We need a gantry stacker with a suction frame for the end of sandwich-panel lines. Our customers are small and mid-size panel plants where four people still flip and pile panels by hand. Every second roof panel has to be turned over so that the profiles nest, and all of them must end up in one neat stack. Panels are 4 to 15 m long, 950 to 1,200 mm wide and 50 to 200 mm thick. The heaviest is 450 kg. At 12 m that's 37.5 kg a metre, and shorter ones are no heavier per metre. A stack is up to 15 panels, 6,750 kg and 1.3 m high. I want a panel put away every 50 seconds, even the longest.

Panels arrive on the line's rollers, 950 mm above the floor. The machine gets a bay of 13.5 by 6.5 m with 6 m of headroom, and long panels may stick out of the ends. Keep it under 7 tonnes, because the slab carries the stack as well. There's 380 V three-phase and shop air at 0.5 to 0.8 MPa. The halls are dry but full of metal and foam dust, and they run two shifts. The suction must hold at least twice the load on every gripping point at the lowest vacuum we work at. If power or air fails, nothing may fall. The plant puts up the fence.

We'll build about 20 a year. It's a middle-priced machine: solid, but nothing fancy. We're a steel fabrication shop, so no money for moulds, dies or castings at that number, and we can't get a cutter inside a welded box once it's closed. Two fitters put it together on site with ordinary tools.

**Design reasoning**

## What a 15 m panel does to the machine

A 450 kg panel weighs 4.4 kN. At 15 m it hangs well past any frame that fits the bay, so the ends set the loads. I budget 345 kg for the suction frame, 115 kg for each mast and 130 kg for each carriage. With a panel, 1,285 kg traverses and 1,025 kg is lifted.

## Choices that shape the layout

The infeed bed, turning station and stacking bed lie side by side under two portals.

| Question | Chosen | Alternative | Why it loses |
|---|---|---|---|
| Turning | Two opposed fork rows; one tips the panel onto the other | Rotate the suction frame | The frame ends up beneath the panel and cannot lay it on a stack |
| Fork drive | Six air cylinders a row | One gearmotor in the middle | About 2.2 kN m enters each 6 m half of a 40 mm shaft, whose end twists some 19° |
| Portal | Two beams, mast between | One beam, mast beside it | Twice the load on one beam, plus torsion |

## Handing a panel from fork to fork

The shafts are 470 mm apart. Each upright arm's facing stands 63 mm from its shaft, which leaves 344 mm for a panel of up to 200 mm. For a 100 mm panel the receiving row waits at 93° while the giving row goes to 97° and tips the panel across. A 200 mm one meets the receiving arms sooner, so its angles must be worked out before release. The giving arms rise between the infeed rollers with 68 mm to spare.

- **Load:** 450 × 9.81 × 0.75 m = 3.3 kN m, or about 4.4 with the arms.
- **Available when flat:** six 100 mm bores at 0.5 MPa on a 330 mm lever give 6 × 3,927 × 0.33 = 7.8 kN m.
- **Available at 100°:** the lever falls to 160 mm and the torque to 3.5 kN m, as the rod side now has to hold the row back, but the panel's centre is then at most 0.29 m past the shaft and asks about 1.3 kN m.
- **Holding:** 5 kN rod locks give 6 × 5 × 0.33 = 9.9 kN m when flat.

At most two arms lie between cranks, which limits the twist. Locking assemblies let each arm be aligned before it is clamped.

## Holding twice the load on every cup

Eighteen bars carry 36 cups. Apart from the longest thin panels, the most loaded cup takes an estimated 242 N, at the end of a short panel. Twice that at -75 kPa needs 484 / 0.075 = 6,450 mm², or 91 mm inside the fold. The 125 mm cup has 105 mm: 8,659 × 0.075 = 649 N, a margin of 2.7. A 50 mm panel of 450 kg and 15 m puts an estimated 405 N on each end cup, of which 649 N is only 1.6 times. The two end bars therefore have 150 mm cups of the same shape, with 126 mm inside the fold: 12,469 × 0.075 = 935 N, or about 2.3 times. Touch valves keep uncovered cups shut, so a short panel doesn't spoil a zone.

The spine is a ladder of 40 × 80 × 4 tube. A 40 × 40 × 4 tube on each side, over the middle 7.8 m, raises the second moment from about 0.7 to 2.0 × 10⁶ mm⁴ a side where the masts lift it. One mast is pinned in round holes and the other in slots, so length errors don't bind the lift.

## Lift and traverse

All four pinions have a 45 mm pitch radius.

| Axis | Needed | Given by each drive |
|---|---|---|
| Lift | 5.0 kN a drive; 8.9 kN if one carries its mast, frame and panel | 18 N m × 25 / 0.045, less losses: 9.4 kN at 0.28 m/s |
| Traverse | 1.3 kN a drive for 2 m/s² | 6.4 N m × 10 / 0.045, less losses: 1.37 kN at 0.7 m/s |

A lift brake holds 25 × 25 / 0.045 = 13.9 kN. Peak lift force is limited to 14 kN, because the tooth load of 14 / cos 20° = 14.9 kN nearly reaches the reducer's 15 kN radial rating.

Each beam carries about 3.15 kN. On the 140 × 140 × 6 inner beam that makes 3.15 × 5.06 / 4 = 4.0 kN m, 30 MPa and about 4.5 mm of sag. Size 30 rails have wiper-sealed blocks against the dust.

Guide blocks need true seats, and the carriage is a box we can't machine once welded. So its seats are milled first, and a 2.5 mm spacer on each block is ground to the gap measured afterwards.

## Two beds, one roller

Both beds use 22 rollers at 565 mm pitch. Shared evenly, a full stack puts 6,750 × 9.81 / 22 = 3.0 kN on each. A 15 m one hangs 1.57 m past the end rollers, whose higher load must still be worked out. With rolling resistance near 4%, the stack asks about 126 N m of a 200 N m gearmotor. The motor sits under the bed's middle with a chain to each half, so each chain carries half the pull.

## Pieces and how they are made

Twenty machines a year suit saws, lasers, bends and welding jigs.

| Family | Material | Process and what it asks |
|---|---|---|
| Posts, beams, ties, bed frames, masts, spine | S235 tube | Sawn, drilled, welded; closed tubes need vents |
| Flanges, lugs, carriage plates | S235 plate | Laser-cut; accurate holes finished after welding |
| Rail strips | S235 flat | Welded on, then faced and tapped |
| Fork arms | S235 tube | Sawn; saddle and taper milled |
| Guards, trays, motor cradles, cabinet | S235 sheet | Laser-cut, folded with inside radii of 1.25 thicknesses |
| Hubs, crank pins | S355 | Turned; hubs bored after welding |
| Fork shafts | C45 bright bar | Cut and chamfered |
| Cross bars | 6063-T6 | Sawn slotted extrusion, so cups can slide |
| Trunnion bushes | Phosphor bronze | Turned |
| Fork facings, roller sleeves | PVC, TPE | Sawn from strip and sleeving |

Bought parts are servos, reducers, racks, rails, bearings, cylinders, cups, ejectors, chains and controls.

## Cables, hoses and loss of supply

Cables run under floor ducts, up inside the left posts, through the beams and into energy chains. Motor and encoder cables are separate. Six ejectors with check valves each serve six cups. Rod locks and motor brakes close by spring, and piloted check valves keep air in the fork cylinders if a hose comes off.

## Building and servicing it

Level the beds, then build each fork half-shaft on trestles and lay it in from above. Erect the posts, ties and portals; fit rails and carriages; lower the masts in with their blocks on, and fit the spacers, which are ground to the measured gaps in a trial fit at our shop. Fit the energy chains and servo drives, then pin on the suction frame and level its cups with the two nuts on each stem. Last come cabinet, floor ducts and cables. Cups unscrew from below, guards come off with M6 screws, and packers under the gearmotors take up wear in the drive chains. The chain loops between rollers have no tensioners, so a slack one is replaced.

## Check against the brief

| Target | Verdict |
|---|---|
| Panel range, 450 kg | Length and weight met on 12 to 36 cups, except for the cup margin below; 200 mm thickness waits for its fork angles |
| One neat stack | Not shown: how far turned and unturned panels lie out of line must be measured against the play in their profiles |
| Twice the load on each cup | Met at 2.7 in general; **missed** for a 50 mm panel of the full 450 kg beyond about 14 m until its loads are worked out again. The 150 mm end cups give about 2.3 at 15 m on the load estimated for 125 mm ones, but cups of another stiffness share the load differently, so before release the loads on these and the next bars must be worked out with them |
| 50 s a panel | Met without the vacuum reservoirs asked for below: about 39 s for the longest lift path, and 30 s feed plus 9 s turning for 15 m. What venting the reservoirs and pumping them out again adds to the lift path must be timed, and has 11 s to fit into. **Missed** between stacks: a 15 m one takes 15 / 0.262 = 57 s to roll clear, so the outfeed must run faster, or the buyer be asked if the line can pause |
| 15 panels, 6,750 kg, 1.3 m | Height met: 1.5 m with the widest panels, 1.69 m with narrower ones. Weight not shown for 15 m panels until the end rollers are worked out |
| 950 mm infeed | Met: 951.5 mm nominal, on levelling feet |
| 13.5 × 6.5 m bay | Met: 12.02 × 5.84 m, 6.3 m with a cabinet door open |
| 6 m headroom | Met: 5.23 m in use; lowering a mast in takes 5.87 m, so it must be slung below its top |
| Under 7 t | Met by estimate: about 6 t |
| 380 V, 0.5 to 0.8 MPa | Met; fork torque is worked at 0.5 MPa |
| Nothing falls | **Missed** for a panel on the cups. Brakes and rod locks are sized for it; vacuum holding time to be tested. Once the ejectors stop, leaks could drop the panel, so before release each zone needs a vacuum reservoir on the cups' side of its check valve, sized from that test to hold the panel until it is propped |
| Dust, two shifts | Wear to be tested; fatigue of the fork and lift welds to be worked out |
| No moulds, dies or castings of our own; ordinary tools | Met with a hoist or lift truck on site, provided the spacers are ground in our shop before delivery; that two fitters are enough is to be tried on the first machine |
| Middle price | Not costed; needs suppliers' quotes and our shop hours |

The model still has no vacuum reservoirs.

These weak spots remain:

- A 100 mm panel slides about 240 mm along the receiving heels, so their facings will wear. The heels unbolt for new ones, but their life must be tested.
- The knee braces cap the stack of wide panels at 1.5 m, above the 1.3 m asked for.
- The mast's lower buffer passes the outer beam by only 12 mm, to be measured on every welded portal.
- With a wide panel on the frame, the controller must limit its height near the braces.
- A 15 m panel loads the end fork arms most; their twist must be worked out and needs a trial.

design.py (build123d, millimetres) builds the pieces and their assembly, and ends with product, the parts list, where each made piece names the folder of its shop programs. Part 1 of 5:

FILE: design.py
"""Gantry panel stacker: a suction frame on two masts, two rows of turning forks, an infeed and a stacking roller bed."""

import math
from collections import defaultdict

from build123d import *


X, Y, Z = Vector(1, 0, 0), Vector(0, 1, 0), Vector(0, 0, 1)
BOTH = (-1, 1)
UP = (Align.CENTER, Align.CENTER, Align.MIN)
DOWN = (Align.CENTER, Align.CENTER, Align.MAX)
CLEAR = {5: 5.5, 6: 6.6, 8: 9, 10: 11, 12: 13.5, 20: 22}  # clearance holes by thread
BEND_RATIO = 1.25  # inside radius over thickness

# Gantry frame. Tubes are (width, height, wall), plates (length, width, thickness), hole grids (pitch, pitch).
# In a portal, v runs from its mast toward the middle of the machine.
FRAME_W, FRAME_H, PORTAL_D, MAST_Y = 5200, 3000, 560, 2460
POST = (140, 140, 6)
POST_X, BEAM_V = (FRAME_W - POST[0]) / 2, (PORTAL_D - POST[0]) / 2
POST_FOOT, ANCHOR_GRID = (350, 350, 20), (270, 270)  # for the site's M20 floor anchors
HEAD_PLATE, HEAD_GRID = (POST[0], PORTAL_D, 12), (100, 200)
BEAM_Z, BEAM_UNDER = FRAME_H - POST[1] / 2, FRAME_H - POST[1]
POST_TOP = BEAM_UNDER - 2 * HEAD_PLATE[2]
PORTAL_END = (PORTAL_D, POST[1], 6)
BEAM_L = FRAME_W - 2 * PORTAL_END[2]
VENT, LEAD_HOLE, CABLE_HOLE, GROMMET_ROOM, CABLE_IN_Z, CABLE_CROSS_X, CABLE_OUT_X = 20, 10, 50, 66, 200, -2390, -480
TIE = (80, 120, 5)
TIE_PAD, TIE_FLANGE, TIE_GRID, TIE_PAD_Z = (140, 170, 15), (140, 170, 12), (110, 120), 2750
TIE_L = 2 * (MAST_Y + BEAM_V - POST[0] / 2 - TIE_PAD[2] - TIE_FLANGE[2])
BRACE = (50, 50, 4)
CROSS_BRACE, SIDE_BRACE = (710, 30), (680, 45)  # length, lean from the post
BRACE_PLATE, BRACE_PAD, BRACE_GRID = (120, 116, 10), (120, 116, 12), (70, 84)
BRACE_SLOT = (20, 12)  # lets both plates seat with 5 of error along post or beam
SPLICE, SPLICE_PITCH, SPLICE_GRID = (270, 116, 10), 160, (70, 80)
TRAY, TRAY_SIDES, TRAY_X, TRAY_Z = (120, 1438, 2), (40, 62), (300, 1740), 2866  # two lengths to a beam
TRAY_SCREWS, TRAY_SCREW_Z = (640, 3), 51  # pitch and count

# Size 30 profile rails and module 3 racks
RAIL_W, RAIL_H, RAIL_WAIST, RAIL_PITCH, RAIL_SINK = 28, 26, 20.5, 80, 12
BLOCK, BLOCK_BODY, BLOCK_GAP, BLOCK_GRID, BLOCK_THREAD = (97.4, 60, 45), 70, 6, (40, 40), 10
SPACER = (BLOCK_BODY, BLOCK[1], 2.5)  # on every block, each ground to the gap measured on its welded carriage
TRAVERSE_RAIL, LIFT_RAIL = (4100, 52), (2360, 30)  # length, screws
STRIP_W, STRIP_T = 40, 12
MODULE, PINION_TEETH, RACK_TEETH, LIFT_RACK_TEETH, PRESSURE, BACKLASH = 3, 30, 200, 190, 20, 0.2
TOOTH, PINION_R = math.pi * MODULE, MODULE * PINION_TEETH / 2
RACK_L, RACK_W, RACK_HOLE_Z, RACK_SCREWS, RACK_SINK = RACK_TEETH * TOOTH, 30, 11, (156, 12), 10
RACK_LINE = RACK_W - MODULE
RACK_STRIP, RACK_V, RACK_GAP = (1840, 15, 20), 253, 1  # a rack lies clear of its beam, and its mesh is set in its screw holes
PINION_HUB = (60, 16)

# Carriages, with x from the mast's axis
MAST_X, TRAVERSE, LIFT_UP, LIFT_DOWN = 185, 1830, 200, 1520
RAIL_V, BLOCK_X = 190, 130
CARRIAGE_W, CARRIAGE_V, CARRIAGE_T, DECK_CLAMPS, CHEEK_CLAMPS = 380, (-250, 286), 20, (320, 230), (280, 110)
SEAT_W, SEAT_DEPTH = 62, 1  # milled seat of the guide blocks
CARRIAGE_Z = FRAME_H + STRIP_T + BLOCK[2] + SPACER[2] - SEAT_DEPTH
DECK_Z = CARRIAGE_Z + CARRIAGE_T
WINDOW_V, PINION_NOTCH = (-100, 125), (110, 56)
CHEEK_W, CHEEK_H, TONGUE = 274, 170, (140, 216)
LIFT_BLOCK_Z = (2915, 3185)
LIFT_SWITCH_Z, LIFT_SWITCH_V, LIFT_SWITCH_GAP = (3100, 3222), 102, 2  # each loses the back of the rack 25 before a buffer meets
LIFT_SWITCH_L, SWITCH_BRACKET, SWITCH_BRACKET_X, SWITCH_ACCESS = 60, (160, 50, 8), -50, 22
DRIVE_PLATE_T, LIFT_PLATE_W, TRAVERSE_PLATE = 16, 300, (190, 134)
TRAVERSE_PINION_X, TRAVERSE_PINION_Z = -100, FRAME_H + RACK_GAP + RACK_LINE + PINION_R
LIFT_PINION_X, LIFT_PINION_Z = 52, 3170
LIFT_RACK_X = LIFT_PINION_X - PINION_R - RACK_LINE
TRAVERSE_RACK_X, LIFT_RACK_Z = MAST_X + TRAVERSE_PINION_X - 20 * TOOTH, LIFT_PINION_Z + 69 * TOOTH
ANVIL_V, ANVIL_Z, ANVIL_W = -103, 3350, 70
LANDING_V = -90  # inner edge of the bumper on the anvil, on which the mast's top buffer lands
JUNCTION_BOX, JUNCTION_AT = (130, 150, 80), (25, 3205)
STOP_PAD, STOP_PITCH, STOP_T = (70, 40, 12), 44, 30
TRAVERSE_STOP, LIFT_STOP = (70, 56), (40, 26)  # height, height of the buffer
BUMPER = (60, 54, 10)  # takes a buffer's whole face, and shields the guide block behind it
BUFFER_D, BUFFER_H, BUFFER_THREAD, BUFFER_STUD = 50, 40, 10, 35
RISE_STOP, RISE_BUFFER_D, RISE_BUFFER_THREAD = (30, 21), 40, 8  # a mast's lower stop runs between the portal's beams, 12 clear of the welded tube
STRIKER, STRIKER_X, STRIKER_V, STRIKER_RAMP = (96, 210, 80, 4), -190, -322, 30  # reach, drop, width, sheet; it turns one lever 46 degrees and the other 58
STRIKER_HOLES = [(10, -10), (10, -30)]
SWITCH, SWITCH_PITCH, SWITCH_PIVOT, SWITCH_LEVER, SWITCH_ROLLER, OVERRUN, LEAD_V = (28, 100, 25), 60, -65, 57, 18, 75, -250
STRIKER_DIP = BEAM_Z + SWITCH_PIVOT + SWITCH_LEVER - (DECK_Z + STRIKER[3] - STRIKER[1])  # below a roller at rest
STRIKER_REACH = (STRIKER_DIP * math.tan(math.radians(STRIKER_RAMP)) + SWITCH_ROLLER / 2 / math.cos(math.radians(STRIKER_RAMP)), (STRIKER[2] + SWITCH_ROLLER) / 2)
SWITCH_X = [round(STRIKER_X + k * (TRAVERSE - OVERRUN + reach) + SWITCH_LEVER) for k, reach in zip(BOTH, STRIKER_REACH)]

# Servos (130 flange, pilot 110, bolt circle 145) and planetary reducers
SERVO_W, SERVO_PILOT, SERVO_PCD, SERVO_SHAFT, SERVO_KEY, SERVO_FLANGE, ROTOR_D = 130, 110, 145, (22, 55), (6, 13.8), 14, 70
TRAVERSE_SERVO_L, LIFT_SERVO_L, ENCODER_L, SOCKET_X, SOCKET_Y, PLUG_L = 195, 290, 35, 22, 82, 58
TRAVERSE_REDUCER_L, LIFT_REDUCER_L, TRAVERSE_RATIO, LIFT_RATIO = 120, 190, 10, 25
TRAVERSE_REDUCER, LIFT_REDUCER = (115, 40), (142, 50)  # body, neck of the output shaft
REDUCER_FLANGE, REDUCER_PILOT, REDUCER_GRID = (180, 12), 100, (150, 60)
OUTPUT_D, OUTPUT_L, OUTPUT_KEY, PINION_OUT = 32, 65, (10, 19.3), 35
SPLINE_D, SPLINE_MODULE, SPLINE_TEETH = 40, 2, 18  # DIN 5480, under the lift pinions

# Energy chains
LINK_H, LINK_PITCH, LINK_SIDE, STAY, CHAIN_END = 40, 50, 6, (15, 8), 70
TRAVERSE_CHAIN_W, TRAVERSE_CHAIN_V, TRAVERSE_CHAIN_BEND_X = 80, 345, 1200
TRAVERSE_CHAIN_Z = (TRAY_Z + TRAY[2] + LINK_H / 2, DECK_Z - LINK_H / 2)
TRAVERSE_CHAIN_R = (TRAVERSE_CHAIN_Z[1] - TRAVERSE_CHAIN_Z[0]) / 2
CHAIN_ARM, CHAIN_ARM_X, CHAIN_ARM_HOLE = (70, 150, 12), 155, 45
LIFT_CHAIN_W, LIFT_CHAIN_R, LIFT_CHAIN_V, LIFT_CHAIN_BEND_Z = 56, 55, -65, 4005
LIFT_CHAIN_Z = (DECK_Z + CHAIN_END / 2, 2695)  # its ends on carriage and mast

# Masts
MAST, MAST_L, MAST_Z, MAST_CAP = (100, 150, 6), 2495, 2530, 5
LIFT_RAIL_Z = 3840
LIFT_CHAIN_X = [-MAST[0] / 2 - STOP_PAD[2] - LINK_H / 2 - k * LIFT_CHAIN_R for k in (2, 0)]
CHEEK_X = MAST[0] / 2 + STRIP_T + BLOCK[2] + SPACER[2] - SEAT_DEPTH
PIN_Z, PIN_D, PIN_PLAY, PIN_HEAD, PIN_END = 2600, 20, 0.05, (24, 6), 5
MAST_LUG, SPINE_LUG, LUG_GAP, LUG_SLOT = (90, 100, 12), (240, 75, 12), 3, 20
SHIM_RING = (28, 20.1, 2)  # DIN 988, on each face of a spine lug; picked from 0 to 4 thick to suit the welded widths
SPINE_LUG_X = MAST[0] / 2 + MAST_LUG[2] + LUG_GAP
MAST_PIN_GRIP = 2 * (SPINE_LUG_X + SPINE_LUG[2] + SHIM_RING[2]) + 0.5
CIRCLIP_GROOVE, CIRCLIP_T = (19, 1.3), 1.2  # DIN 471, shaft 20

# Suction frame
SPINE, SPINE_W, SPINE_Z = (40, 80, 4), 450, 2500
STIFFENER, STIFFENER_L, STIFFENER_ACCESS, PIN_ACCESS = (40, 40, 4), 3900, 18, 26  # on top of each spine tube; the frame's ends sag 5
SPINE_ACCESS = 14  # passes an M8 head, which bears on the lower wall
SPINE_X = (SPINE_W - SPINE[0]) / 2
BAR, BARS, BAR_PITCH, FIRST_BAR_Y = (860, 40, 80), 18, 590, 400  # the fifth of each half passes 45 outside the knee braces
BAR_Y = sorted(s * (FIRST_BAR_Y + k * BAR_PITCH) for s in BOTH for k in range(BARS // 2))
SPINE_HALF = BAR_Y[-1] + BAR[1] / 2
LUG_RUNG_Y = [MAST_Y + k * (SPINE_LUG[0] + SPINE[0]) // 2 for k in BOTH]
PROBE_RUNG_Y = (600, LUG_RUNG_Y[0], 4880)  # in the near half; the first, which finds the shortest panels
RUNG_Y = sorted({*LUG_RUNG_Y, *PROBE_RUNG_Y, *BAR_Y[:BARS // 2:-3], 4200})
SLOT_W, SLOT_LIP, SLOT_DEPTH, SLOT_ROOM, BAR_CORE = 8.2, 4.5, 12.2, 20, 6.8  # slot 8 profile
CUP_X, CUP_D, CUP_H, CUP_Z = 335, 125, 50, 2300
CUP_THROAT, CUP_WALL = 105, 3  # inside the fold: the diameter on which the vacuum pulls
END_CUP = (150, 126)  # diameter, and inside the fold; on the two end bars, which the longest thin panels load most
TOUCH_VALVE, TOUCH_PORT, FEELER_D = (20, 12), 6, 4  # in each cup, so that a zone holds although the panel covers only a part of it
CUP_BRACKET, CUP_BRACKET_NECK, CUP_SCREW_PITCH, CUP_SCREW_UP, STEM_OUT = (55, 50, 68, 5), 32, 42, 15, 32
STEM_D, STEM_BUSH, STEM_L, STEM_STROKE, G14 = 10, (16, 40), 170, 50, 13.16
EJECTOR, EJECTOR_X, EJECTOR_PLATE, EJECTOR_SCREWS = (44, 90, 35), -65, (95, 80, 5), 40
EJECTOR_Y = [k * y for k in BOTH for y in BAR_Y[:BARS // 2:-3]]  # one for every three bars
DISTRIBUTOR, DISTRIBUTOR_X = (26, 80, 35), 25
SENSOR_BARS = (4, 8)
PROBE_AT, PROBE_GUIDE, PROBE_ROD, PROBE_LEAD, PROBE_STROKE = (-20, 35), 60, 7, 5, 70  # it leads the cups' lips and switches after 3, with the stems' whole stroke still to come

# Turnover base and roller beds
BED_TUBE, LEG = (50, 100, 5), (50, 50, 4)
BED_HALF = 5920
END_Y = BED_HALF + BED_TUBE[0] / 2
INFEED_X, INFEED_Z, STACK_X, STACK_Z, BED_SPAN = -2270, 785, 1110, 615, 1260  # chain-side rails and their tops
BASE_LEG_Y, STACK_LEG_Y = [k * y for y in (850, 2540, 4240, 5890) for k in BOTH], [400] + [k * y for y in (1750, 3830, 5890) for k in BOTH]
RAIL_HOLE, RAIL_HOLES = 25, dict(drive=250, crossing=1700, conduit=2950, sensor=3570, end=5560)  # cable ways in a rail's underside, from the bed's middle
LEG_PLATE, LEG_Z, LEG_TIE_Z = (70, 70, 16), 85, 300
ROLLERS, ROLLER_D, ROLLER_L, ROLLER_TUBE_D, ROLLER_WALL = 22, 100, 1200, 95, 4
SLEEVE_T, ROLLER_LEAD_IN = 3.5, 1  # the soft sleeve is 2 under the tube's size, and is blown on with compressed air
DISC_T, DISC_SET, WELD_PLAY = 8, 6, 0.4
AXLE_D, AXLE_L, AXLE_OUT = 25, 1360, 82
KEY, KEY_DEPTH, KEY_AT = (50, 8, 7), 4, 36  # DIN 6885
CHAIN_PITCH, CHAIN_LINKS, CHAIN_ROLLER, CHAIN_W, CHAIN_INSIDE, CHAIN_H = 12.7, 104, 8.51, 17, 7.75, 11.8  # 08B-1
SPROCKET_TEETH, SPROCKET_OD, SPROCKET_T, SPROCKET_HUB, SPROCKET_ROWS, SPROCKET_SCREW = 15, 66.2, 7.2, (45, 62), (38, 10), 54
SPROCKET_R = CHAIN_PITCH / 2 / math.sin(math.pi / SPROCKET_TEETH)
ROLLER_PITCH = (CHAIN_LINKS - SPROCKET_TEETH) / 2 * CHAIN_PITCH
ROLLER_Y = [(k - (ROLLERS - 1) / 2) * ROLLER_PITCH for k in range(ROLLERS)]
UCP205 = dict(h=36.5, foot=(140, 38, 15), bolts=105, slot=(18, 13), hub=34.5, body=25, bore=25, seat=52, rim=33.7, ring=(14.3, 19.8), grub=(6, 4))
UCP208 = dict(h=49.2, foot=(184, 54, 18), bolts=137, slot=(21, 17), hub=48.8, body=35, bore=40, seat=80, rim=51.8, ring=(19, 30.2), grub=(8, 8))
RISER = (140, 40, 80)
GUARD, GUARD_PITCH, GUARD_OUT = (170, 2998, 2), 3006, 100  # side, length, sheet; open toward the rollers
INFEED_GUARD, STACK_GUARD = dict(top=105, up=42), dict(top=125, up=42)  # up from the rollers' axes; a panel passes 8 above
GUARD_BRACKET, GUARD_BRACKET_PITCH, GUARD_BRACKET_DROP, GUARD_SCREWS = (73, 190, 50, 6), 1500, 210, (50, 135)
CHAIN_PAN, CHAIN_PAN_PITCH = (63, 50, 2845, 2), 2848  # keeps fingers from the chains, and their oil from the floor
DRIVE_LINKS, GEARMOTOR_H, GEARMOTOR_GRID, GEARMOTOR_FEET, GEARMOTOR_X = 82, 90, (110, 110), 85, -14  # under the bed's middle, with a chain to each half
DRIVE_CENTRES = (DRIVE_LINKS - SPROCKET_TEETH) / 2 * CHAIN_PITCH
DRIVE_DROP = math.sqrt(DRIVE_CENTRES ** 2 - (ROLLER_PITCH / 2) ** 2)
CRADLE = (320, 190, 8)
MOTOR_PACKER = (150, 145, 8)  # leaves that come out to tension both drive chains; here as one
CRADLE_H = DRIVE_DROP + GEARMOTOR_H + MOTOR_PACKER[2] + CRADLE[2] - UCP205["h"] - RISER[2] - BED_TUBE[1]
DRIVE_COVER, COVER_LAP, COVER_BACK = (295, 72, 620, 2), 20, (270, 262, 2)
SENSOR_POST_Y, SENSOR_POST, SENSOR_POST_Z = (-650, 360, 5480), (615, 40, 40), 645
SENSOR_BRACKET, SENSOR_SCREWS = (140, 80, 40, 10), (15, 45)
SENSOR_POST_X = INFEED_X - BED_TUBE[0] / 2 - SENSOR_BRACKET[0] - SENSOR_POST[2] / 2
SENSOR_ARM, SENSOR_ARM_Z, SENSOR_ARM_SCREWS, SENSOR_OUT, SENSOR_AIM = (130, 35, 12), 570, [(5, k * 9) for k in BOTH], 50, 65  # from straight down toward the middle of the rollers
SENSOR_TAB, SENSOR_TAB_EYE = (30, 12, 6), (-55, 45)  # seam, radius at the eye, thickness

# Turning forks, with x outward from the shaft and z above it
FORK_X, SHAFT_GAP, SHAFT_D, SHAFT_L = -645, 470, 40, 5970
BEARING_PAD = (184, 60, 15)
BEARING_SHIM = (184, 54, 3)  # a pack of 2 to 6, picked to line the bearings up; here as one leaf
SHAFT_Z = INFEED_Z + BEARING_PAD[2] + BEARING_SHIM[2] + UCP208["h"]
FORK_RAIL = FORK_X - SHAFT_GAP / 2 - INFEED_X - BED_SPAN
FORK_RAIL_FACE = FORK_RAIL + BED_TUBE[0] / 2
BASE_X = FORK_X + SHAFT_GAP / 2 + FORK_RAIL
STATION_Y = [-END_Y, -5065, *ROLLER_Y[3:-1:2], END_Y]
LEVER_Y = [STATION_Y[k] + 145 for k in (1, 3, 5, 6, 8, 10)]  # at most two arms lie between cranks
ARM_Y = [k * ROLLER_PITCH for k in (-10, -7, -5, -3, -1, 1, 3, 5, 7, 10)]
GIVING = dict(side=-1, shift=140, heel=150, height=295)
RECEIVING = dict(side=1, shift=30, heel=130, height=335)
FORK_SWING = 100
ARM, ARM_TAIL, ARM_UNDER, ARM_BLADE, ARM_TAPER = (50, 50, 5), 55, 5, 1145, (485, 32)
ARM_TOP = ARM_UNDER + ARM[1]
FACING_T, HEEL_T, GUSSET, HEEL_FOOT, HEEL_GRID = 8, 12, (80, 12, 35, 6), (85, 50, 6), (45, 24)
FACING_LEAD_IN = 6
HUB_D, HUB_L, CRANK_HUB_L, LOCK, LOCK_SINK = 92, 70, 96, (65, 45), 2  # an arm asks 400 N m of one locking assembly, a stalled crank 1,550 of two
COUPLING, COUPLING_SLIT, COUPLING_SEAT, COUPLING_SCREWS = (84, 120), 3, 12, [(k * 30, y) for k in BOTH for y in range(-45, 46, 30)]
LEVER_H, LEVER_T, CRANK, CRANK_R = 80, 20, (330, -50), 25
CRANK_COLLAR, ROD_END_W, ROD_END_L = (28, 7.5), 25, 77
CYLINDER_SET = LEVER_T / 2 + CRANK_COLLAR[1] + ROD_END_W / 2
CYLINDER_BORE, STROKE, CYLINDER_W, CYLINDER_CAP, CYLINDER_HEAD, ROD_D = 100, 480, 112, 48, 38, 25  # ISO 15552
CYLINDER_L, ROD_LOCK_L, ROD_SHOULDER, ROD_THREAD = 138 + STROKE, 65, 110, 40
PORT_X, PORT_Z = 80, (20, -20, -60)  # tees for the rod lock, the rod side and the piston side; beside the trunnion they hardly move
TRUNNION_DROP, TRUNNION_W, TRUNNION_D = 200, 132, 25
TRUNNION = (CRANK[0], CRANK[1] - TRUNNION_DROP)
HANGER_T, HANGER_GAP, HANGER_EYE, HANGER_RIM = 15, 134, 40, 45
BUSH, BUSH_FLANGE, BUSH_PITCH = (39.7, 25.1, 15.5), (72, 5), 56
TILT_SENSOR, TILT_X, TILT_Y = (36, 40, 22), 140, LEVER_Y[2]  # on one crank of each row, for the angles of the hand-over
VALVE_PLATE, VALVE, VALVE_Y = (220, 200, 6), (60, 110, 50), -150

# Cabinet
CABINET, CABINET_T, CABINET_X, CABINET_Y, LID_T = (1000, 580, 1160), 2, -2500, -1320, 3
CABINET_Z = BED_TUBE[1] + LID_T + CABINET[2] / 2
DOOR, DOOR_SWING, SILL = (498, 20, 1154), 140, (995, 25, 4)
LID = (CABINET[0], CABINET[1] + DOOR[1], LID_T)  # roof and floor reach over the doors
JAMB = (CABINET[2] - 2 * SILL[1] - 1, *SILL[1:])
DOOR_SEAL, SEAL_INSET, MEETING_SEAL = (16, 21), (8, 2), (15, 5)  # width, free height; squeezed to 18 and to 4
HINGE, HINGE_KNUCKLE, HINGE_PIN, HINGE_UP, HINGE_Z, HINGE_GRID, CLINCH_D = (80, 36, 3), 10, 5, 6, 260, (56, 20), 6.4
LOCK_AT, LOCK_SQUARE, CAM, BEACON_AT = (450, 536), 6, (35, 18, 4), (450, 255)
LOCK_BACK = DOOR[1] + SILL[2] + 0.2  # a cam turns in behind each sill
PANEL, PANEL_GRID = (920, 1080, 5), (860, 1020)
GLAND_SLOT, GLAND_X, ENTRY, ENTRY_GRID = (760, 110), -2770, (820, 150, 10), (790, 120)
SCREEN, SCREEN_CUT, SCREEN_GRID, MAINS_AT = (200, 146, 14), (166, 122), (184, 130), (-2950, -990)
SCREEN_AT, BUTTON_AT, RESET_AT, ISOLATOR_AT = (249, 330), (249, 130), (249, 50), (490, 140)
AIR_UNIT, AIR_UNITS = 70, {"Shut-off valve": 375, "Air regulator": 300, "Dump valve": 130}  # in a row on the far wall, from its back edge
FAN, FAN_CUT, FAN_GRID, FAN_AT = (255, 255, 14), (224, 224), (240, 240), ((400, -370), (400, 370))  # inlet and outlet in the far wall; 620 W of losses warm the air by 8 K
PLASTIC_THREAD = 12
EARTH_BOSS, SHELL_EARTH, PANEL_EARTH, DOOR_EARTH, POST_EARTH_Z, BED_EARTH_Z = (25, 25, 12), (200, -330), (420, -300), (50, -150), 130, 360
BRANCH_BREAKER, DRIVE_X = (54, 90, 70), (-350, -220, -90, 40, 200, 330)
GEAR = {  # width, height, depth, and places on the panel
    "Breaker": ((75, 130, 70), [(-370, 400)]),
    "Contactor": ((55, 90, 95), [(-260, 400), (-160, 400)]),
    "Safety relay": ((25, 100, 115), [(-25, 400)]),
    "Power supply": ((65, 125, 115), [(105, 400)]),
    "Controller": ((220, 100, 85), [(260, 400)]),
    "Supply breaker": (BRANCH_BREAKER, [(410, 400)]),
    "Lift breaker": (BRANCH_BREAKER, [(x, 225) for x in DRIVE_X[:2]]),
    "Drive breaker": (BRANCH_BREAKER, [(x, 225) for x in DRIVE_X[2:]]),
    "Servo drive": ((90, 220, 185), [(x, -10) for x in DRIVE_X[:4]]),
    "Inverter": ((80, 170, 145), [(x, -10) for x in DRIVE_X[4:]]),
    "Braking resistor": ((40, 170, 60), [(x + 32, -255) for x in DRIVE_X[:4]]),
    "Terminal strip": ((760, 50, 45), [(0, -420)]),
}
EAR, EAR_T = 10, 3  # from a unit's edge to its screws; thickness under them

# Cable ducts on the floor, and stop stations on the beds
DUCT, DUCT_T, DUCT_ANCHOR, DUCT_SLOT, DUCT_MOUTH = (150, 50), 3, 17, (110, 50), 28
PORTAL_DUCT_L, PORTAL_DUCT_X, PORTAL_DUCT_END = 800, -2785, 2615
LOOM_X, LOOM_Y, LINK_DUCT_L, BRANCH_DUCT_L = CABINET_X - AIR_UNITS["Dump valve"], -560, 300, 2450
BRANCH_DUCT_X = LOOM_X + (BRANCH_DUCT_L - DUCT[0]) / 2
DUCT_OUTLETS = dict(sensor=SENSOR_POST_X, rail=INFEED_X, motor=-1985, giving=-1000, receiving=-330)
STOP_STATION, STATION_PLATE, STATION_OUT, STATION_SET, STATION_ALONG = (68, 68, 53), (70, 160, 6), 110, 25, 90  # off the rail's middle, off the plate's, past the cable way


def grid(pitch):
    return [(i * pitch[0] / 2, j * pitch[1] / 2) for i in BOTH for j in BOTH]


def row(pitch, count=2):
    return [((k - (count - 1) / 2) * pitch, 0) for k in range(count)]


def ears(size):
    return [(0, k * (size[1] / 2 + EAR)) for k in BOTH]


def tube(section, start, end, mitres=(0, 0)):
    """Rectangular tube along x, mitred across its width."""
    w, h, wall = section
    with BuildPart() as part:
        with BuildSketch(Plane.YZ.offset(start - w)):
            RectangleRounded(w, h, 2 * wall)
            RectangleRounded(w - 2 * wall, h - 2 * wall, wall, mode=Mode.SUBTRACT)
        extrude(amount=end - start + 2 * w)
        split(bisect_by=Plane(X * start, z_dir=X.rotate(Axis.Z, -mitres[0])))
        split(bisect_by=Plane(X * end, z_dir=-X.rotate(Axis.Z, -mitres[1])))
    return part.part


def plate(size, *holes):
    """Plate on z = 0; holes are (diameter, places)."""
    with BuildPart() as part:
        with BuildSketch():
            Rectangle(*size[:2])
            for d, spots in holes:
                with Locations(spots):
                    Circle(d / 2, mode=Mode.SUBTRACT)
        extrude(amount=size[2])
    return part.part


def folded(base, flange, width, t, back=0):
    """Sheet on z = 0 from x = 0 to base, folded up there, and at x = 0 too if back gives a height."""
    r = BEND_RATIO * t
    with BuildPart() as part:
        with BuildSketch(Plane.XZ) as section:
            Rectangle(base, t, align=Align.MIN)
            with Locations((base - t, 0)):
                Rectangle(t, flange, align=Align.MIN)
            if back:
                Rectangle(t, back, align=Align.MIN)
            for x, z, radius in [(base, 0, r + t), (base - t, t, r)] + [(0, 0, r + t), (t, t, r)] * bool(back):
                fillet(section.vertices().sort_by_distance((x, z, 0))[0], radius)
        extrude(amount=width / 2, both=True)
    return part.part


def turned(*outline):
    """Solid about z from (radius, z) corners."""
    with BuildPart() as part:
        with BuildSketch(Plane.XZ):
            with BuildLine():
                Polyline(*outline, close=True)
            make_face()
        revolve(axis=Axis.Z)
    return part.part


def ring(outside, inside, length):
    return turned((inside / 2, 0), (outside / 2, 0), (outside / 2, length), (inside / 2, length))


def round_bar(d, length):
    with BuildPart() as part:
        with BuildSketch(Plane.YZ):
            Circle(d / 2)
        extrude(amount=length)
        chamfer(part.edges().filter_by(GeomType.CIRCLE), 1)
    return part.part


def hexagon(flats, z0, z1):
    with BuildPart() as part:
        with BuildSketch(Plane.XY.offset(z0)):
            RegularPolygon(flats / 2, 6, major_radius=False)
        extrude(amount=z1 - z0)
    return part.part


# ---- Gantry frame


def make_post():
    with BuildPart() as post:
        add(tube(POST, 0, POST_TOP - POST_FOOT[2]))
        with Locations((CABLE_IN_Z - POST_FOOT[2], 0, POST[1] / 2)):
            Hole(CABLE_HOLE / 2, POST[2])
        with Locations((BEAM_Z - SPLICE_PITCH - POST_FOOT[2], 0, POST[1] / 2)), Locations(grid(SPLICE_GRID)):
            Hole(10 / 2, POST[2])  # M10 for the splice plate
    return post.part


def make_post_foot():
    return plate(POST_FOOT, (CLEAR[20], grid(ANCHOR_GRID)), (VENT, [(0, 0)]))


def make_post_head():
    return plate(HEAD_PLATE, (12, grid(HEAD_GRID)), (GROMMET_ROOM, [(0, k * BEAM_V) for k in BOTH]))


def make_portal_seat():
    return plate(HEAD_PLATE, (CLEAR[12], grid(HEAD_GRID)), (GROMMET_ROOM, [(0, k * BEAM_V) for k in BOTH]))


def make_portal_end():
    return plate(PORTAL_END, (CABLE_HOLE, row(2 * BEAM_V)), (10, [(BEAM_V + across, up) for up, across in grid(SPLICE_GRID)]))


def splice_bolts():
    return [(middle + x, y) for middle, _ in row(SPLICE_PITCH) for x, y in grid(SPLICE_GRID)]


def make_splice_plate():
    return plate(SPLICE, (CLEAR[12], splice_bolts()))  # wide holes, under flange bolts M10


def make_outer_beam():
    with BuildPart() as beam:
        add(tube(POST, -BEAM_L / 2, BEAM_L / 2))
        with Locations([(x, k * SWITCH_PITCH / 2, POST[1] / 2) for x in SWITCH_X for k in BOTH]):
            Hole(5 / 2, POST[2])  # M5 for the limit switches
        with Locations([Pos(x, POST[0] / 2, -BEAM_V - LEAD_V) * Rot(X=90) for x in SWITCH_X]):
            Hole(LEAD_HOLE / 2, POST[2])
        for k in BOTH:  # up from the post and out toward the inner beam, either hand
            with Locations(Pos(k * POST_X, -POST[0] / 2) * Rot(X=90), Pos(k * CABLE_CROSS_X, 0, -POST[1] / 2)):
                Hole(CABLE_HOLE / 2, POST[2])
    return beam.part


def make_inner_beam(hand=1):
    with BuildPart() as beam:
        add(tube(POST, -BEAM_L / 2, BEAM_L / 2))
        with Locations((CABLE_CROSS_X, 0, -POST[1] / 2), (CABLE_OUT_X, 0, POST[1] / 2)):
            Hole(CABLE_HOLE / 2, POST[2])
        with Locations([(middle + x, hand * (TRAY_Z + TRAY_SCREW_Z - BEAM_Z), POST[1] / 2) for middle in TRAY_X for x, _ in row(*TRAY_SCREWS)]):
            Hole(6 / 2, POST[2])  # M6 for the tray
    return beam.part


def make_near_inner_beam():
    return make_inner_beam(-1)


def make_tie():
    return tube(TIE, -TIE_L / 2, TIE_L / 2)


def make_tie_flange():
    return plate(TIE_FLANGE, (CLEAR[10], grid(TIE_GRID)), (VENT, [(0, 0)]))


def make_tie_pad():
    return plate(TIE_PAD, (10, grid(TIE_GRID)))


def make_cross_brace():
    return tube(BRACE, 0, CROSS_BRACE[0], (90 - CROSS_BRACE[1], -CROSS_BRACE[1]))


def make_side_brace():
    return tube(BRACE, 0, SIDE_BRACE[0], (90 - SIDE_BRACE[1], -SIDE_BRACE[1]))


def make_brace_plate():
    with BuildPart() as end:
        add(plate(BRACE_PLATE, (VENT, [(0, 0)])))
        with BuildSketch(), Locations(grid(BRACE_GRID)):
            SlotOverall(*BRACE_SLOT)
        extrude(amount=BRACE_PLATE[2], mode=Mode.SUBTRACT)
    return end.part


def make_brace_pad():
    return plate(BRACE_PAD, (10, grid(BRACE_GRID)))


def make_chain_tray():
    with BuildPart() as tray:
        add(folded(TRAY[0], TRAY_SIDES[0], *TRAY[1:], back=TRAY_SIDES[1]))
        with Locations([Pos(0, y, TRAY_SCREW_Z) * Rot(Y=90) for y, _ in row(*TRAY_SCREWS)]):
            Hole(CLEAR[6] / 2, TRAY[2])
        with Locations([(TRAVERSE_CHAIN_V - PORTAL_D / 2, k * TRAY_X[0] + y) for k in BOTH for y, _ in row(STOP_PITCH)]):
            Hole(CLEAR[6] / 2)  # the chain's fixed end, either hand
    return tray.part


def make_beam_strip():  # two lengths to a rail
    length, screws = TRAVERSE_RAIL
    return plate((length / 2, STRIP_W, STRIP_T), (8, [(x - length / 4, 0) for x, _ in row(RAIL_PITCH, screws) if x > 0]))


def make_beam_rack_strip():
    length, thick, high = RACK_STRIP
    return plate((length, high, thick), (8, [(x, RACK_GAP + RACK_HOLE_Z - high / 2) for x, _ in row(*RACK_SCREWS)]))


def make_tapped_pad():
    return plate(STOP_PAD, (10, row(STOP_PITCH)))


def stop_block(height, buffer, stud=BUFFER_THREAD):
    with BuildPart() as block:
        add(plate((STOP_PAD[0], STOP_T, height), (CLEAR[10], row(STOP_PITCH))))
        with Locations(Pos(Z=buffer) * Rot(X=90)):
            Hole(stud / 2)  # tapped for the buffer
    return block.part


def make_traverse_stop():
    return stop_block(*TRAVERSE_STOP)


def make_lift_stop():
    return stop_block(*LIFT_STOP)


def make_rise_stop():
    return stop_block(*RISE_STOP, RISE_BUFFER_THREAD)


# ---- Carriage


def make_carriage_deck():
    with BuildPart() as deck:
        with BuildSketch():
            with Locations((0, CARRIAGE_V[0])):
                Rectangle(CARRIAGE_W, CARRIAGE_V[1] - CARRIAGE_V[0], align=UP[1:])
            with Locations((0, WINDOW_V[0])):  # the mast passes here
                Rectangle(2 * CHEEK_X, WINDOW_V[1] - WINDOW_V[0], align=UP[1:], mode=Mode.SUBTRACT)
            Rectangle(2 * (CHEEK_X + CARRIAGE_T) + WELD_PLAY, TONGUE[0] + WELD_PLAY, mode=Mode.SUBTRACT)
            with Locations([(k * TRAVERSE_PINION_X, CARRIAGE_V[1]) for k in BOTH]):
                Rectangle(*PINION_NOTCH, align=DOWN[1:], mode=Mode.SUBTRACT)
            with Locations(grid((2 * BLOCK_X, 2 * RAIL_V))), Locations(grid(BLOCK_GRID)):
                Circle(CLEAR[8] / 2, mode=Mode.SUBTRACT)
            with Locations(grid(DECK_CLAMPS)):  # to hold it on the mill
                Circle(CLEAR[6] / 2, mode=Mode.SUBTRACT)
            with Locations([(STRIKER_X - y, STRIKER_V + STRIKER[0] - x) for x, y in STRIKER_HOLES]):
                Circle(6 / 2, mode=Mode.SUBTRACT)
        extrude(amount=CARRIAGE_T)
        with Locations([(0, k * RAIL_V) for k in BOTH]):
            Box(CARRIAGE_W, SEAT_W, SEAT_DEPTH, align=UP, mode=Mode.SUBTRACT)
    return deck.part


def make_carriage_cheek():
    with BuildPart() as cheek:
        with BuildSketch():
            Rectangle(CHEEK_H, CHEEK_W, align=(Align.MIN, Align.CENTER))
            Rectangle(TONGUE[1], TONGUE[0], align=(Align.MAX, Align.CENTER))
            with Locations([(z - DECK_Z, 0) for z in LIFT_BLOCK_Z]), Locations(grid(BLOCK_GRID)):
                Circle(CLEAR[8] / 2, mode=Mode.SUBTRACT)
            with Locations([(z - DECK_Z, k * LIFT_SWITCH_V) for z in LIFT_SWITCH_Z for k in BOTH]):
                Circle(SWITCH_ACCESS / 2, mode=Mode.SUBTRACT)  # the lift switches and their leads pass here, either hand
            with Locations(grid(CHEEK_CLAMPS)):  # to hold it on the mill
                Circle(CLEAR[6] / 2, mode=Mode.SUBTRACT)
        extrude(amount=CARRIAGE_T)
        Box(2 * TONGUE[1], SEAT_W, SEAT_DEPTH, align=UP, mode=Mode.SUBTRACT)
    return cheek.part


def make_lift_plate():
    x, y = LIFT_PINION_X, LIFT_PINION_Z - DECK_Z - CHEEK_H / 2
    return plate((LIFT_PLATE_W, CHEEK_H, DRIVE_PLATE_T), (REDUCER_PILOT, [(x, y)]), (8, [(x + i, y + j) for i, j in grid(REDUCER_GRID)]))


def make_traverse_plate():
    with BuildPart() as face:
        add(plate((*TRAVERSE_PLATE, DRIVE_PLATE_T), (REDUCER_PILOT, [(0, 0)]), (8, grid(REDUCER_GRID))))
        Cylinder(REDUCER_FLANGE[0] / 2, DRIVE_PLATE_T, align=UP, mode=Mode.INTERSECT)  # its corners clear the lift reducer
    return face.part


def make_anvil_plate():
    with BuildPart() as anvil:
        with BuildSketch():
            half = [(CHEEK_X, 0), (CHEEK_X, CHEEK_H), (ANVIL_W / 2, ANVIL_Z - BUMPER[2] - DECK_Z)]
            Polygon(*half, *[(-x, y) for x, y in half[::-1]], align=None)
            with Locations((JUNCTION_AT[0], JUNCTION_AT[1] - DECK_Z)), Locations(ears(JUNCTION_BOX)):
                Circle(5 / 2, mode=Mode.SUBTRACT)
        extrude(amount=DRIVE_PLATE_T)
    return anvil.part


def make_chain_arm():
    return plate(CHAIN_ARM, (CLEAR[6], [(x, CHAIN_ARM_HOLE) for x, _ in row(STOP_PITCH)]))


def make_block_spacer():
    return plate(SPACER, (CLEAR[8], grid(BLOCK_GRID)))


def make_bumper():
    return plate(BUMPER)


def make_switch_bracket():
    across = LIFT_SWITCH_V - (CHEEK_W - SWITCH_BRACKET[1]) / 2
    return plate(SWITCH_BRACKET, (12, [(z, across) for z, _ in row(LIFT_SWITCH_Z[1] - LIFT_SWITCH_Z[0])]))  # M12 x 1


def make_striker():
    reach, drop, wide, _ = STRIKER
    with BuildPart() as striker:
        add(folded(*STRIKER))
        with BuildSketch(Plane.YZ):
            Polygon((0, drop), (wide / 2, drop - wide / 2 / math.tan(math.radians(STRIKER_RAMP))), (wide / 2, drop), align=None)
        extrude(amount=reach, mode=Mode.SUBTRACT)
        with Locations(STRIKER_HOLES):
            Hole(CLEAR[6] / 2)
    return striker.part


# ---- Masts and suction frame


def make_mast():
    with BuildPart() as mast:
        add(tube(MAST, 0, MAST_L))
        with Locations(Pos(X=PIN_Z - MAST_Z) * Rot(X=90)):
            Hole(CLEAR[PIN_D] / 2)
    return mast.part


def make_mast_cap():
    with BuildPart() as cap:
        with BuildSketch():
            RectangleRounded(*MAST[:2], 2 * MAST[2])
        extrude(amount=MAST_CAP)
    return cap.part


def make_mast_strip():
    return plate((LIFT_RAIL[0], STRIP_W, STRIP_T), (8, row(RAIL_PITCH, LIFT_RAIL[1])))


def make_mast_rack_strip():
    return plate((RACK_STRIP[0], STRIP_W, STRIP_T), (8, row(*RACK_SCREWS)))


def make_mast_lug():
    return plate(MAST_LUG, (PIN_D, [(0, 0)]))


def make_spine_lug(slot=0):
    length, drop, thick = SPINE_LUG
    with BuildPart() as lug:
        with BuildSketch() as outline:
            half = [(length / 2, -drop), (length / 2, SPINE_Z + SPINE[1] - 2 * SPINE[2] - PIN_Z), (2 * PIN_D, 2 * PIN_D)]
            Polygon(*half, *[(-x, y) for x, y in half[::-1]], align=None)
            fillet(outline.vertices().group_by(Axis.Y)[-1], PIN_D)
            if slot:
                SlotCenterToCenter(slot, PIN_D + WELD_PLAY, mode=Mode.SUBTRACT)
            else:
                Circle(PIN_D / 2, mode=Mode.SUBTRACT)
        extrude(amount=thick)
    return lug.part


def make_slotted_lug():
    return make_spine_lug(LUG_SLOT)


def pin_shank(grip):
    """Outline of a journal from z = 0, with a circlip groove beyond its grip."""
    r, root, far = (PIN_D - PIN_PLAY) / 2, CIRCLIP_GROOVE[0] / 2, grip + CIRCLIP_GROOVE[1]
    return [(r, 0), (r, grip), (root, grip), (root, far), (r, far), (r, far + PIN_END - 1), (r - 1, far + PIN_END), (0, far + PIN_END)]


def make_mast_pin():
    d, high = PIN_HEAD
    return turned((0, -high), (d / 2, -high), (d / 2, 0), *pin_shank(MAST_PIN_GRIP))


def make_spine_tube():  # two lengths to a side
    with BuildPart() as spine:
        add(tube(SPINE, 0, SPINE_HALF))
        with Locations([(y, 0, SPINE[1] / 2) for y in BAR_Y if y > 0]):
            CounterBoreHole(CLEAR[8] / 2, SPINE_ACCESS / 2, SPINE[1] / 2)
    return spine.part


def make_spine_stiffener():
    with BuildPart() as stiffener:
        add(tube(STIFFENER, 0, STIFFENER_L))
        with Locations([(y, 0) for y in BAR_Y if 0 < y < STIFFENER_L]):
            Hole(STIFFENER_ACCESS / 2)
        with Locations(Pos(X=MAST_Y) * Rot(X=90)):
            Hole(PIN_ACCESS / 2)  # the mast pin goes in through here
    return stiffener.part


def make_spine_rung():
    with BuildPart() as rung:
        add(tube(SPINE, SPINE[0] - SPINE_W / 2, SPINE_W / 2 - SPINE[0]))
        with Locations((DISTRIBUTOR_X, 0, SPINE[1] / 2)):
            Hole(5 / 2, SPINE[2])  # M5 for a distributor or a probe; it vents the tube too
    return rung.part


def make_ejector_plate():
    with BuildPart() as upright:
        add(plate(EJECTOR_PLATE, (5, [((EJECTOR[0] - EJECTOR_PLATE[0]) / 2, EAR + k * EJECTOR_SCREWS / 2) for k in BOTH])))
        chamfer(upright.edges().filter_by(Axis.Z).sort_by_distance(EJECTOR_PLATE)[0], 15)
    return upright.part


def slotted_profile(length, w, h):
    """Slot 8 extrusion along x, one or two squares high."""
    half = [(SLOT_W / 2, 0), (SLOT_W / 2, SLOT_LIP), (SLOT_ROOM / 2, SLOT_LIP), (SLOT_ROOM / 2, SLOT_LIP + 3), (SLOT_ROOM / 2 - 4.7, SLOT_DEPTH)]
    cores = [(0, z) for z, _ in row(w, h // w)]
    mouths = [((0, -h / 2), 0), ((0, h / 2), 180)] + [((k * w / 2, z), k * 90) for k in BOTH for _, z in cores]
    with BuildPart() as bar:
        with BuildSketch(Plane.YZ) as section:
            Rectangle(w, h)
            chamfer(section.vertices(), 1.5)
            with Locations([Location(spot, turn) for spot, turn in mouths]):
                Polygon(*half, *[(-x, y) for x, y in half[::-1]], align=None, mode=Mode.SUBTRACT)
            with Locations(cores):
                Circle(BAR_CORE / 2, mode=Mode.SUBTRACT)
            if h > w:
                RegularPolygon(w / 2 - SLOT_LIP, 6, mode=Mode.SUBTRACT)
        extrude(amount=length / 2, both=True)
    return bar.part


def make_cross_bar():
    return slotted_profile(*BAR)


def make_cup_bracket():
    high, shelf, wide, t = CUP_BRACKET
    half = [(0, wide / 2), (CUP_SCREW_UP + t, wide / 2), (high - 3 * t, CUP_BRACKET_NECK / 2), (high, CUP_BRACKET_NECK / 2)]
    with BuildPart() as bracket:
        add(folded(*CUP_BRACKET))
        with BuildSketch():
            Polygon(*[(x, -y) for x, y in half], *half[::-1], align=None)
            with Locations([(CUP_SCREW_UP, k * CUP_SCREW_PITCH / 2) for k in BOTH]):
                Circle(CLEAR[8] / 2, mode=Mode.SUBTRACT)
        extrude(amount=shelf, mode=Mode.INTERSECT)
        with Locations(Pos(high, 0, STEM_OUT) * Rot(Y=90)):
            Hole((STEM_BUSH[0] + 0.5) / 2, t)
    return bracket.part

# ---- Base, beds and rollers


def between_rails(section, span):
    """A cross tube between two rails, with a vent in its underside."""
    with BuildPart() as cross:
        add(tube(section, BED_TUBE[0] / 2, span - BED_TUBE[0] / 2))
        with Locations((span / 2, 0, -section[1] / 2)):
            Hole(CLEAR[6] / 2, section[2])
    return cross.part


def make_bed_rail():  # two lengths to a rail
    with BuildPart() as rail:
        add(tube(BED_TUBE, 0, BED_HALF))
        with Locations([(y, 0, -BED_TUBE[1] / 2) for y in RAIL_HOLES.values()]):
            Hole(RAIL_HOLE / 2, BED_TUBE[2])  # the conduit's is M25 x 1.5
    return rail.part


def make_base_end():
    return tube(BED_TUBE, -BED_TUBE[0] / 2, BASE_X - INFEED_X + BED_TUBE[0] / 2)


def make_bed_end():
    return tube(BED_TUBE, -BED_TUBE[0] / 2, BED_SPAN + BED_TUBE[0] / 2)


def make_bed_crossmember():
    return between_rails(BED_TUBE, BED_SPAN)


def make_shaft_crossmember():
    return between_rails(BED_TUBE, SHAFT_GAP + 2 * FORK_RAIL)


def make_leg_tie():
    return between_rails(LEG, BASE_X - INFEED_X)


def make_base_leg():
    return tube(LEG, 0, INFEED_Z - BED_TUBE[1] - LEG_Z)


def make_bed_leg():
    return tube(LEG, 0, STACK_Z - BED_TUBE[1] - LEG_Z)


def make_leg_plate():
    return plate(LEG_PLATE, (16, [(0, 0)]))


def make_riser():
    with BuildPart() as riser:
        Box(*RISER, align=DOWN)
        with Locations(row(UCP205["bolts"])):
            Hole(10 / 2, 20)  # M10
            Hole(8.5 / 2)
    return riser.part


def make_bearing_pad():
    return plate(BEARING_PAD, (14, row(UCP208["bolts"])))


def make_bearing_shim():
    return plate(BEARING_SHIM, (UCP208["slot"][1], row(UCP208["bolts"])))


def make_roller_tube():
    with BuildPart() as shell:
        add(ring(ROLLER_TUBE_D, ROLLER_TUBE_D - 2 * ROLLER_WALL, ROLLER_L))
        chamfer(shell.edges().filter_by(GeomType.CIRCLE).group_by(SortBy.RADIUS)[-1], ROLLER_LEAD_IN)
    return shell.part


def make_roller_sleeve():
    return ring(ROLLER_D, ROLLER_D - 2 * SLEEVE_T, ROLLER_L)


def make_roller_disc():
    with BuildPart() as disc:
        with BuildSketch():
            Circle((ROLLER_TUBE_D - WELD_PLAY) / 2 - ROLLER_WALL)
            Circle((AXLE_D + WELD_PLAY) / 2, mode=Mode.SUBTRACT)
            with Locations((AXLE_D + 3, 0)):
                Circle(DISC_T / 2, mode=Mode.SUBTRACT)  # vent
        extrude(amount=DISC_T)
    return disc.part


def make_roller_axle():
    with BuildPart() as axle:
        add(round_bar(AXLE_D, AXLE_L))
        with BuildSketch(Plane.XY.offset(AXLE_D / 2)), Locations((KEY_AT, 0)):
            SlotOverall(*KEY[:2])
        extrude(amount=-KEY_DEPTH, mode=Mode.SUBTRACT)
    return axle.part


def chain_guard(size):
    with BuildPart() as guard:
        add(folded(GUARD[0], size["top"], *GUARD[1:]))
        with Locations([(GUARD[0] - drop, y) for drop in GUARD_SCREWS for y, _ in row(GUARD_BRACKET_PITCH)]):
            Hole(CLEAR[6] / 2)
    return guard.part


def make_infeed_guard():
    return chain_guard(INFEED_GUARD)


def make_outfeed_guard():
    return chain_guard(STACK_GUARD)


def make_guard_cap():
    return plate((GUARD[0], INFEED_GUARD["top"], GUARD[2]))


def make_guard_bracket():
    with BuildPart() as bracket:
        add(folded(*GUARD_BRACKET))
        with Locations([Pos(Z=GUARD_BRACKET_DROP - drop) * Rot(Y=90) for drop in GUARD_SCREWS]):
            Hole(6 / 2)
    return bracket.part


def make_chain_pan():
    return folded(*CHAIN_PAN)


def make_drive_cover():
    return folded(*DRIVE_COVER)


def make_cover_end():
    return plate((DRIVE_COVER[0] - COVER_LAP, DRIVE_COVER[1], DRIVE_COVER[3]))


def make_cover_back():
    return plate(COVER_BACK)


def make_motor_cradle():
    with BuildPart() as cradle:
        add(folded(CRADLE[0], CRADLE_H, *CRADLE[1:], back=CRADLE_H))
        with BuildSketch(), Locations((CRADLE[0] / 2, 0)), Locations(grid(GEARMOTOR_GRID)):
            SlotCenterToCenter(2 * CHAIN_PITCH, CLEAR[10])  # to even out the two drive chains
        extrude(amount=CRADLE[2], mode=Mode.SUBTRACT)
    return cradle.part


def make_motor_packer():
    return plate(MOTOR_PACKER, (CLEAR[10], grid(GEARMOTOR_GRID)))


def make_sensor_bracket():
    with BuildPart() as bracket:
        add(folded(*SENSOR_BRACKET))
        with Locations([Pos(Z=SENSOR_BRACKET[1] - up) * Rot(Y=90) for up in SENSOR_SCREWS]):
            Hole(6 / 2)
    return bracket.part


def make_sensor_post():
    with BuildPart() as post:
        with Locations((SENSOR_POST[0] / 2, 0)):
            add(slotted_profile(*SENSOR_POST))
        with Locations([(up, 0) for up in SENSOR_SCREWS]):
            Hole(CLEAR[6] / 2)
        with Locations([Pos(X=SENSOR_ARM_Z + up) * Rot(X=90) for _, up in SENSOR_ARM_SCREWS]):
            Hole(CLEAR[6] / 2)
    return post.part


def make_sensor_arm():
    return plate(SENSOR_ARM, (6, SENSOR_ARM_SCREWS), (8, [(SENSOR_OUT, 0)]))


def make_sensor_tab():
    (seam, r, thick), (x, y) = SENSOR_TAB, SENSOR_TAB_EYE
    with BuildPart() as tab:
        with BuildSketch():
            Polygon((0, -seam), (0, 0), (x + r, y + r), (x - r, y + r), (x - r, y - r), align=None)
            with Locations(SENSOR_TAB_EYE):
                Circle(8 / 2, mode=Mode.SUBTRACT)
        extrude(amount=thick)
    return tab.part


# ---- Turning forks

OUTRIGGER_L, OUTRIGGER_MITRE, REST_X = 470, 42, 465


def heel_foot_x(fork):
    return fork["heel"] - FACING_T - HEEL_T - HEEL_FOOT[0] / 2


def fork_arm(fork):
    tip = fork["heel"] + ARM_BLADE
    with BuildPart() as arm:
        with Locations((0, 0, ARM_TOP - ARM[1] / 2)):
            add(tube(ARM, -ARM_TAIL, tip))
        with BuildSketch(Plane.XZ):
            Circle(HUB_D / 2)  # saddle for the hub
            Polygon((tip - ARM_TAPER[0], ARM_UNDER), (tip, ARM_UNDER), (tip, ARM_UNDER + ARM_TAPER[1]), align=None)
        extrude(amount=ARM[0], both=True, mode=Mode.SUBTRACT)
        with Locations((heel_foot_x(fork), 0, ARM_TOP)), Locations(grid(HEEL_GRID)):
            Hole(5 / 2, ARM[2])  # M5 for the heel
    return arm.part


def gusset(fork):
    base, top, short, t = GUSSET
    high = fork["height"] - short - HEEL_FOOT[2]
    with BuildPart() as web:
        with BuildSketch():
            Polygon((0, 0), (base, 0), (top, high), (0, high), align=None)
        extrude(amount=t)
    return web.part


def make_giving_arm():
    return fork_arm(GIVING)


def make_receiving_arm():
    return fork_arm(RECEIVING)


def make_giving_heel():
    return plate((GIVING["height"], ARM[0], HEEL_T))


def make_receiving_heel():
    return plate((RECEIVING["height"], ARM[0], HEEL_T))


def make_giving_gusset():
    return gusset(GIVING)


def make_receiving_gusset():
    return gusset(RECEIVING)


def heel_facing(fork):
    """Bevelled on both sides, so that an arriving panel's corner slides past."""
    with BuildPart() as facing:
        Box(fork["height"], ARM[0], FACING_T, align=UP)
        chamfer(facing.edges().filter_by(Axis.X).group_by(Axis.Z)[-1], FACING_LEAD_IN)
    return facing.part


def make_giving_facing():
    return heel_facing(GIVING)


def make_receiving_facing():
    return heel_facing(RECEIVING)


def make_arm_facing():
    return plate((ARM_BLADE - 2, ARM[0], FACING_T))


def make_heel_foot():
    return plate(HEEL_FOOT, (CLEAR[5], grid(HEEL_GRID)))


def lock_hub(length):
    """Bored through for 40 x 65 locking assemblies, which lie wholly inside it."""
    with BuildPart() as hub:
        Cylinder(HUB_D / 2, length)
        Hole(LOCK[0] / 2)
        chamfer(hub.edges().filter_by(GeomType.CIRCLE), 1)
    return hub.part


def make_hub():
    return lock_hub(HUB_L)


def make_crank_hub():
    return lock_hub(CRANK_HUB_L)


def make_fork_shaft():
    return round_bar(SHAFT_D, SHAFT_L)


def make_crank_lever():
    x, y = CRANK
    with BuildPart() as lever:
        with BuildSketch() as outline:
            Polygon((0, -LEVER_H / 2), (x - CRANK_R, -LEVER_H / 2), (x - CRANK_R, y), (x + CRANK_R, y), (x + CRANK_R, LEVER_H / 2), (0, LEVER_H / 2), align=None)
            fillet(outline.vertices().sort_by_distance((x, LEVER_H, 0))[0], LEVER_H / 2)
            with Locations(CRANK):
                Circle(CRANK_R)
                Circle((PIN_D + WELD_PLAY) / 2, mode=Mode.SUBTRACT)
            Circle(HUB_D / 2, mode=Mode.SUBTRACT)
            with Locations([(TILT_X + along, 0) for _, along in ears(TILT_SENSOR)]):
                Circle(5 / 2, mode=Mode.SUBTRACT)
        extrude(amount=LEVER_T)
    return lever.part


def make_crank_pin():
    d, collar = CRANK_COLLAR
    back = -collar - LEVER_T - PIN_END
    return turned((0, back), (PIN_D / 2 - 1, back), (PIN_D / 2, back + 1), (PIN_D / 2, -collar), (d / 2, -collar), (d / 2, 0), *pin_shank(ROD_END_W + 0.2))


def make_cylinder_hanger():
    x, y = TRUNNION
    top = INFEED_Z - SHAFT_Z - 2 * BED_TUBE[2]
    seam = BED_TUBE[1] - 4 * BED_TUBE[2]
    with BuildPart() as hanger:
        with BuildSketch():
            Polygon((FORK_RAIL_FACE, top), (FORK_RAIL_FACE, top - seam), (x - HANGER_RIM, y - HANGER_RIM), (x + HANGER_RIM, y - HANGER_RIM),
                    (x + HANGER_RIM, y + HANGER_RIM), (FORK_RAIL_FACE + seam / 2, top), align=None)
            with Locations(TRUNNION):
                Circle(HANGER_EYE / 2, mode=Mode.SUBTRACT)
                Rectangle(HANGER_RIM, TRUNNION_D + 1, align=(Align.MIN, Align.CENTER), mode=Mode.SUBTRACT)  # the trunnion slides in here
                with Locations([(0, k * BUSH_PITCH / 2) for k in BOTH]):
                    Circle(6 / 2, mode=Mode.SUBTRACT)
        extrude(amount=HANGER_T)
    return hanger.part


def make_trunnion_bush():
    (d, bore, length), (flange, thick) = BUSH, BUSH_FLANGE
    with BuildPart() as bush:
        add(turned((bore / 2, -thick), (flange / 2, -thick), (flange / 2, 0), (d / 2, 0), (d / 2, length - 1), (d / 2 - 1, length), (bore / 2 + 1, length), (bore / 2, length - 1)))
        with Locations(row(BUSH_PITCH)):
            Hole(CLEAR[6] / 2)
    return bush.part


def make_outrigger():
    with BuildPart() as outrigger:
        add(tube((BED_TUBE[1], BED_TUBE[0], BED_TUBE[2]), FORK_RAIL_FACE, OUTRIGGER_L, (0, OUTRIGGER_MITRE)))
        with Locations(Pos(REST_X, BED_TUBE[1] / 2) * Rot(X=90)):
            Hole(CLEAR[10] / 2, BED_TUBE[2])  # under the weld nut of the arm's rest
    return outrigger.part


def make_valve_plate():
    return plate(VALVE_PLATE, (5, ears(VALVE)))


# ---- Floor ducts and stop stations


def duct(length):
    """A channel that lies over its cables, on two of the site's M6 floor anchors."""
    with BuildPart() as cover:
        add(folded(*DUCT, length, DUCT_T, back=DUCT[1]))
        with Locations([(DUCT_ANCHOR, y) for y, _ in row(length / 2)]):
            Hole(CLEAR[6] / 2)
    return cover.part


def make_portal_duct():
    return duct(PORTAL_DUCT_L)


def make_link_duct():
    with BuildPart() as cover:
        add(duct(LINK_DUCT_L))
        with Locations((DUCT[0] / 2, 0)):
            Hole(CABLE_HOLE / 2)  # the forks' air comes in here
    return cover.part


def make_branch_duct():
    with BuildPart() as cover:
        add(duct(BRANCH_DUCT_L))
        with BuildSketch(), Locations([(DUCT[0] / 2, x - BRANCH_DUCT_X) for x in DUCT_OUTLETS.values()]):
            RectangleRounded(*DUCT_SLOT, 5)
        extrude(amount=DUCT_T, mode=Mode.SUBTRACT)
        with Locations((0, -BRANCH_DUCT_L / 2, DUCT[1] - DUCT_MOUTH)):
            Box(DUCT_T, DUCT[0] - DUCT_T, DUCT_MOUTH, align=Align.MIN, mode=Mode.SUBTRACT)  # open to the link duct
    return cover.part


def make_station_plate():
    return plate(STATION_PLATE, (5, [(x, STATION_SET + y) for x, y in ears(STOP_STATION)]))


# ---- Cabinet


def hinge_holes(x, edge):
    return [Pos(x, j * HINGE_Z + y, edge - HINGE_GRID[1] / 2) * Rot(Y=90) for j in BOTH for y, _ in row(HINGE_GRID[0])]


def make_cabinet_shell():
    wide, deep, high = CABINET
    with BuildPart() as shell:
        add(folded(wide, deep, high, CABINET_T, back=deep))
        with Locations(Pos(0, ISOLATOR_AT[1], ISOLATOR_AT[0]) * Rot(Y=90)):
            Hole(22.5 / 2, CABINET_T)
        with Locations([Pos(0, y, z) * Rot(Y=90) for z in AIR_UNITS.values() for y, _ in row(STOP_PITCH)]):
            Hole(CLEAR[6] / 2, CABINET_T)
        with Locations([Pos(0, y, z) * Rot(Y=90) for z, y in FAN_AT]):
            Box(*FAN_CUT, CABINET_T, align=UP, mode=Mode.SUBTRACT)
            with Locations(grid(FAN_GRID)):
                Hole(CLEAR[5] / 2, CABINET_T)
        with Locations(hinge_holes(0, deep) + hinge_holes(wide, deep)):
            Hole(CLINCH_D / 2, CABINET_T)
    return shell.part


def make_cabinet_roof():
    return plate(LID, (22.5, [BEACON_AT]))
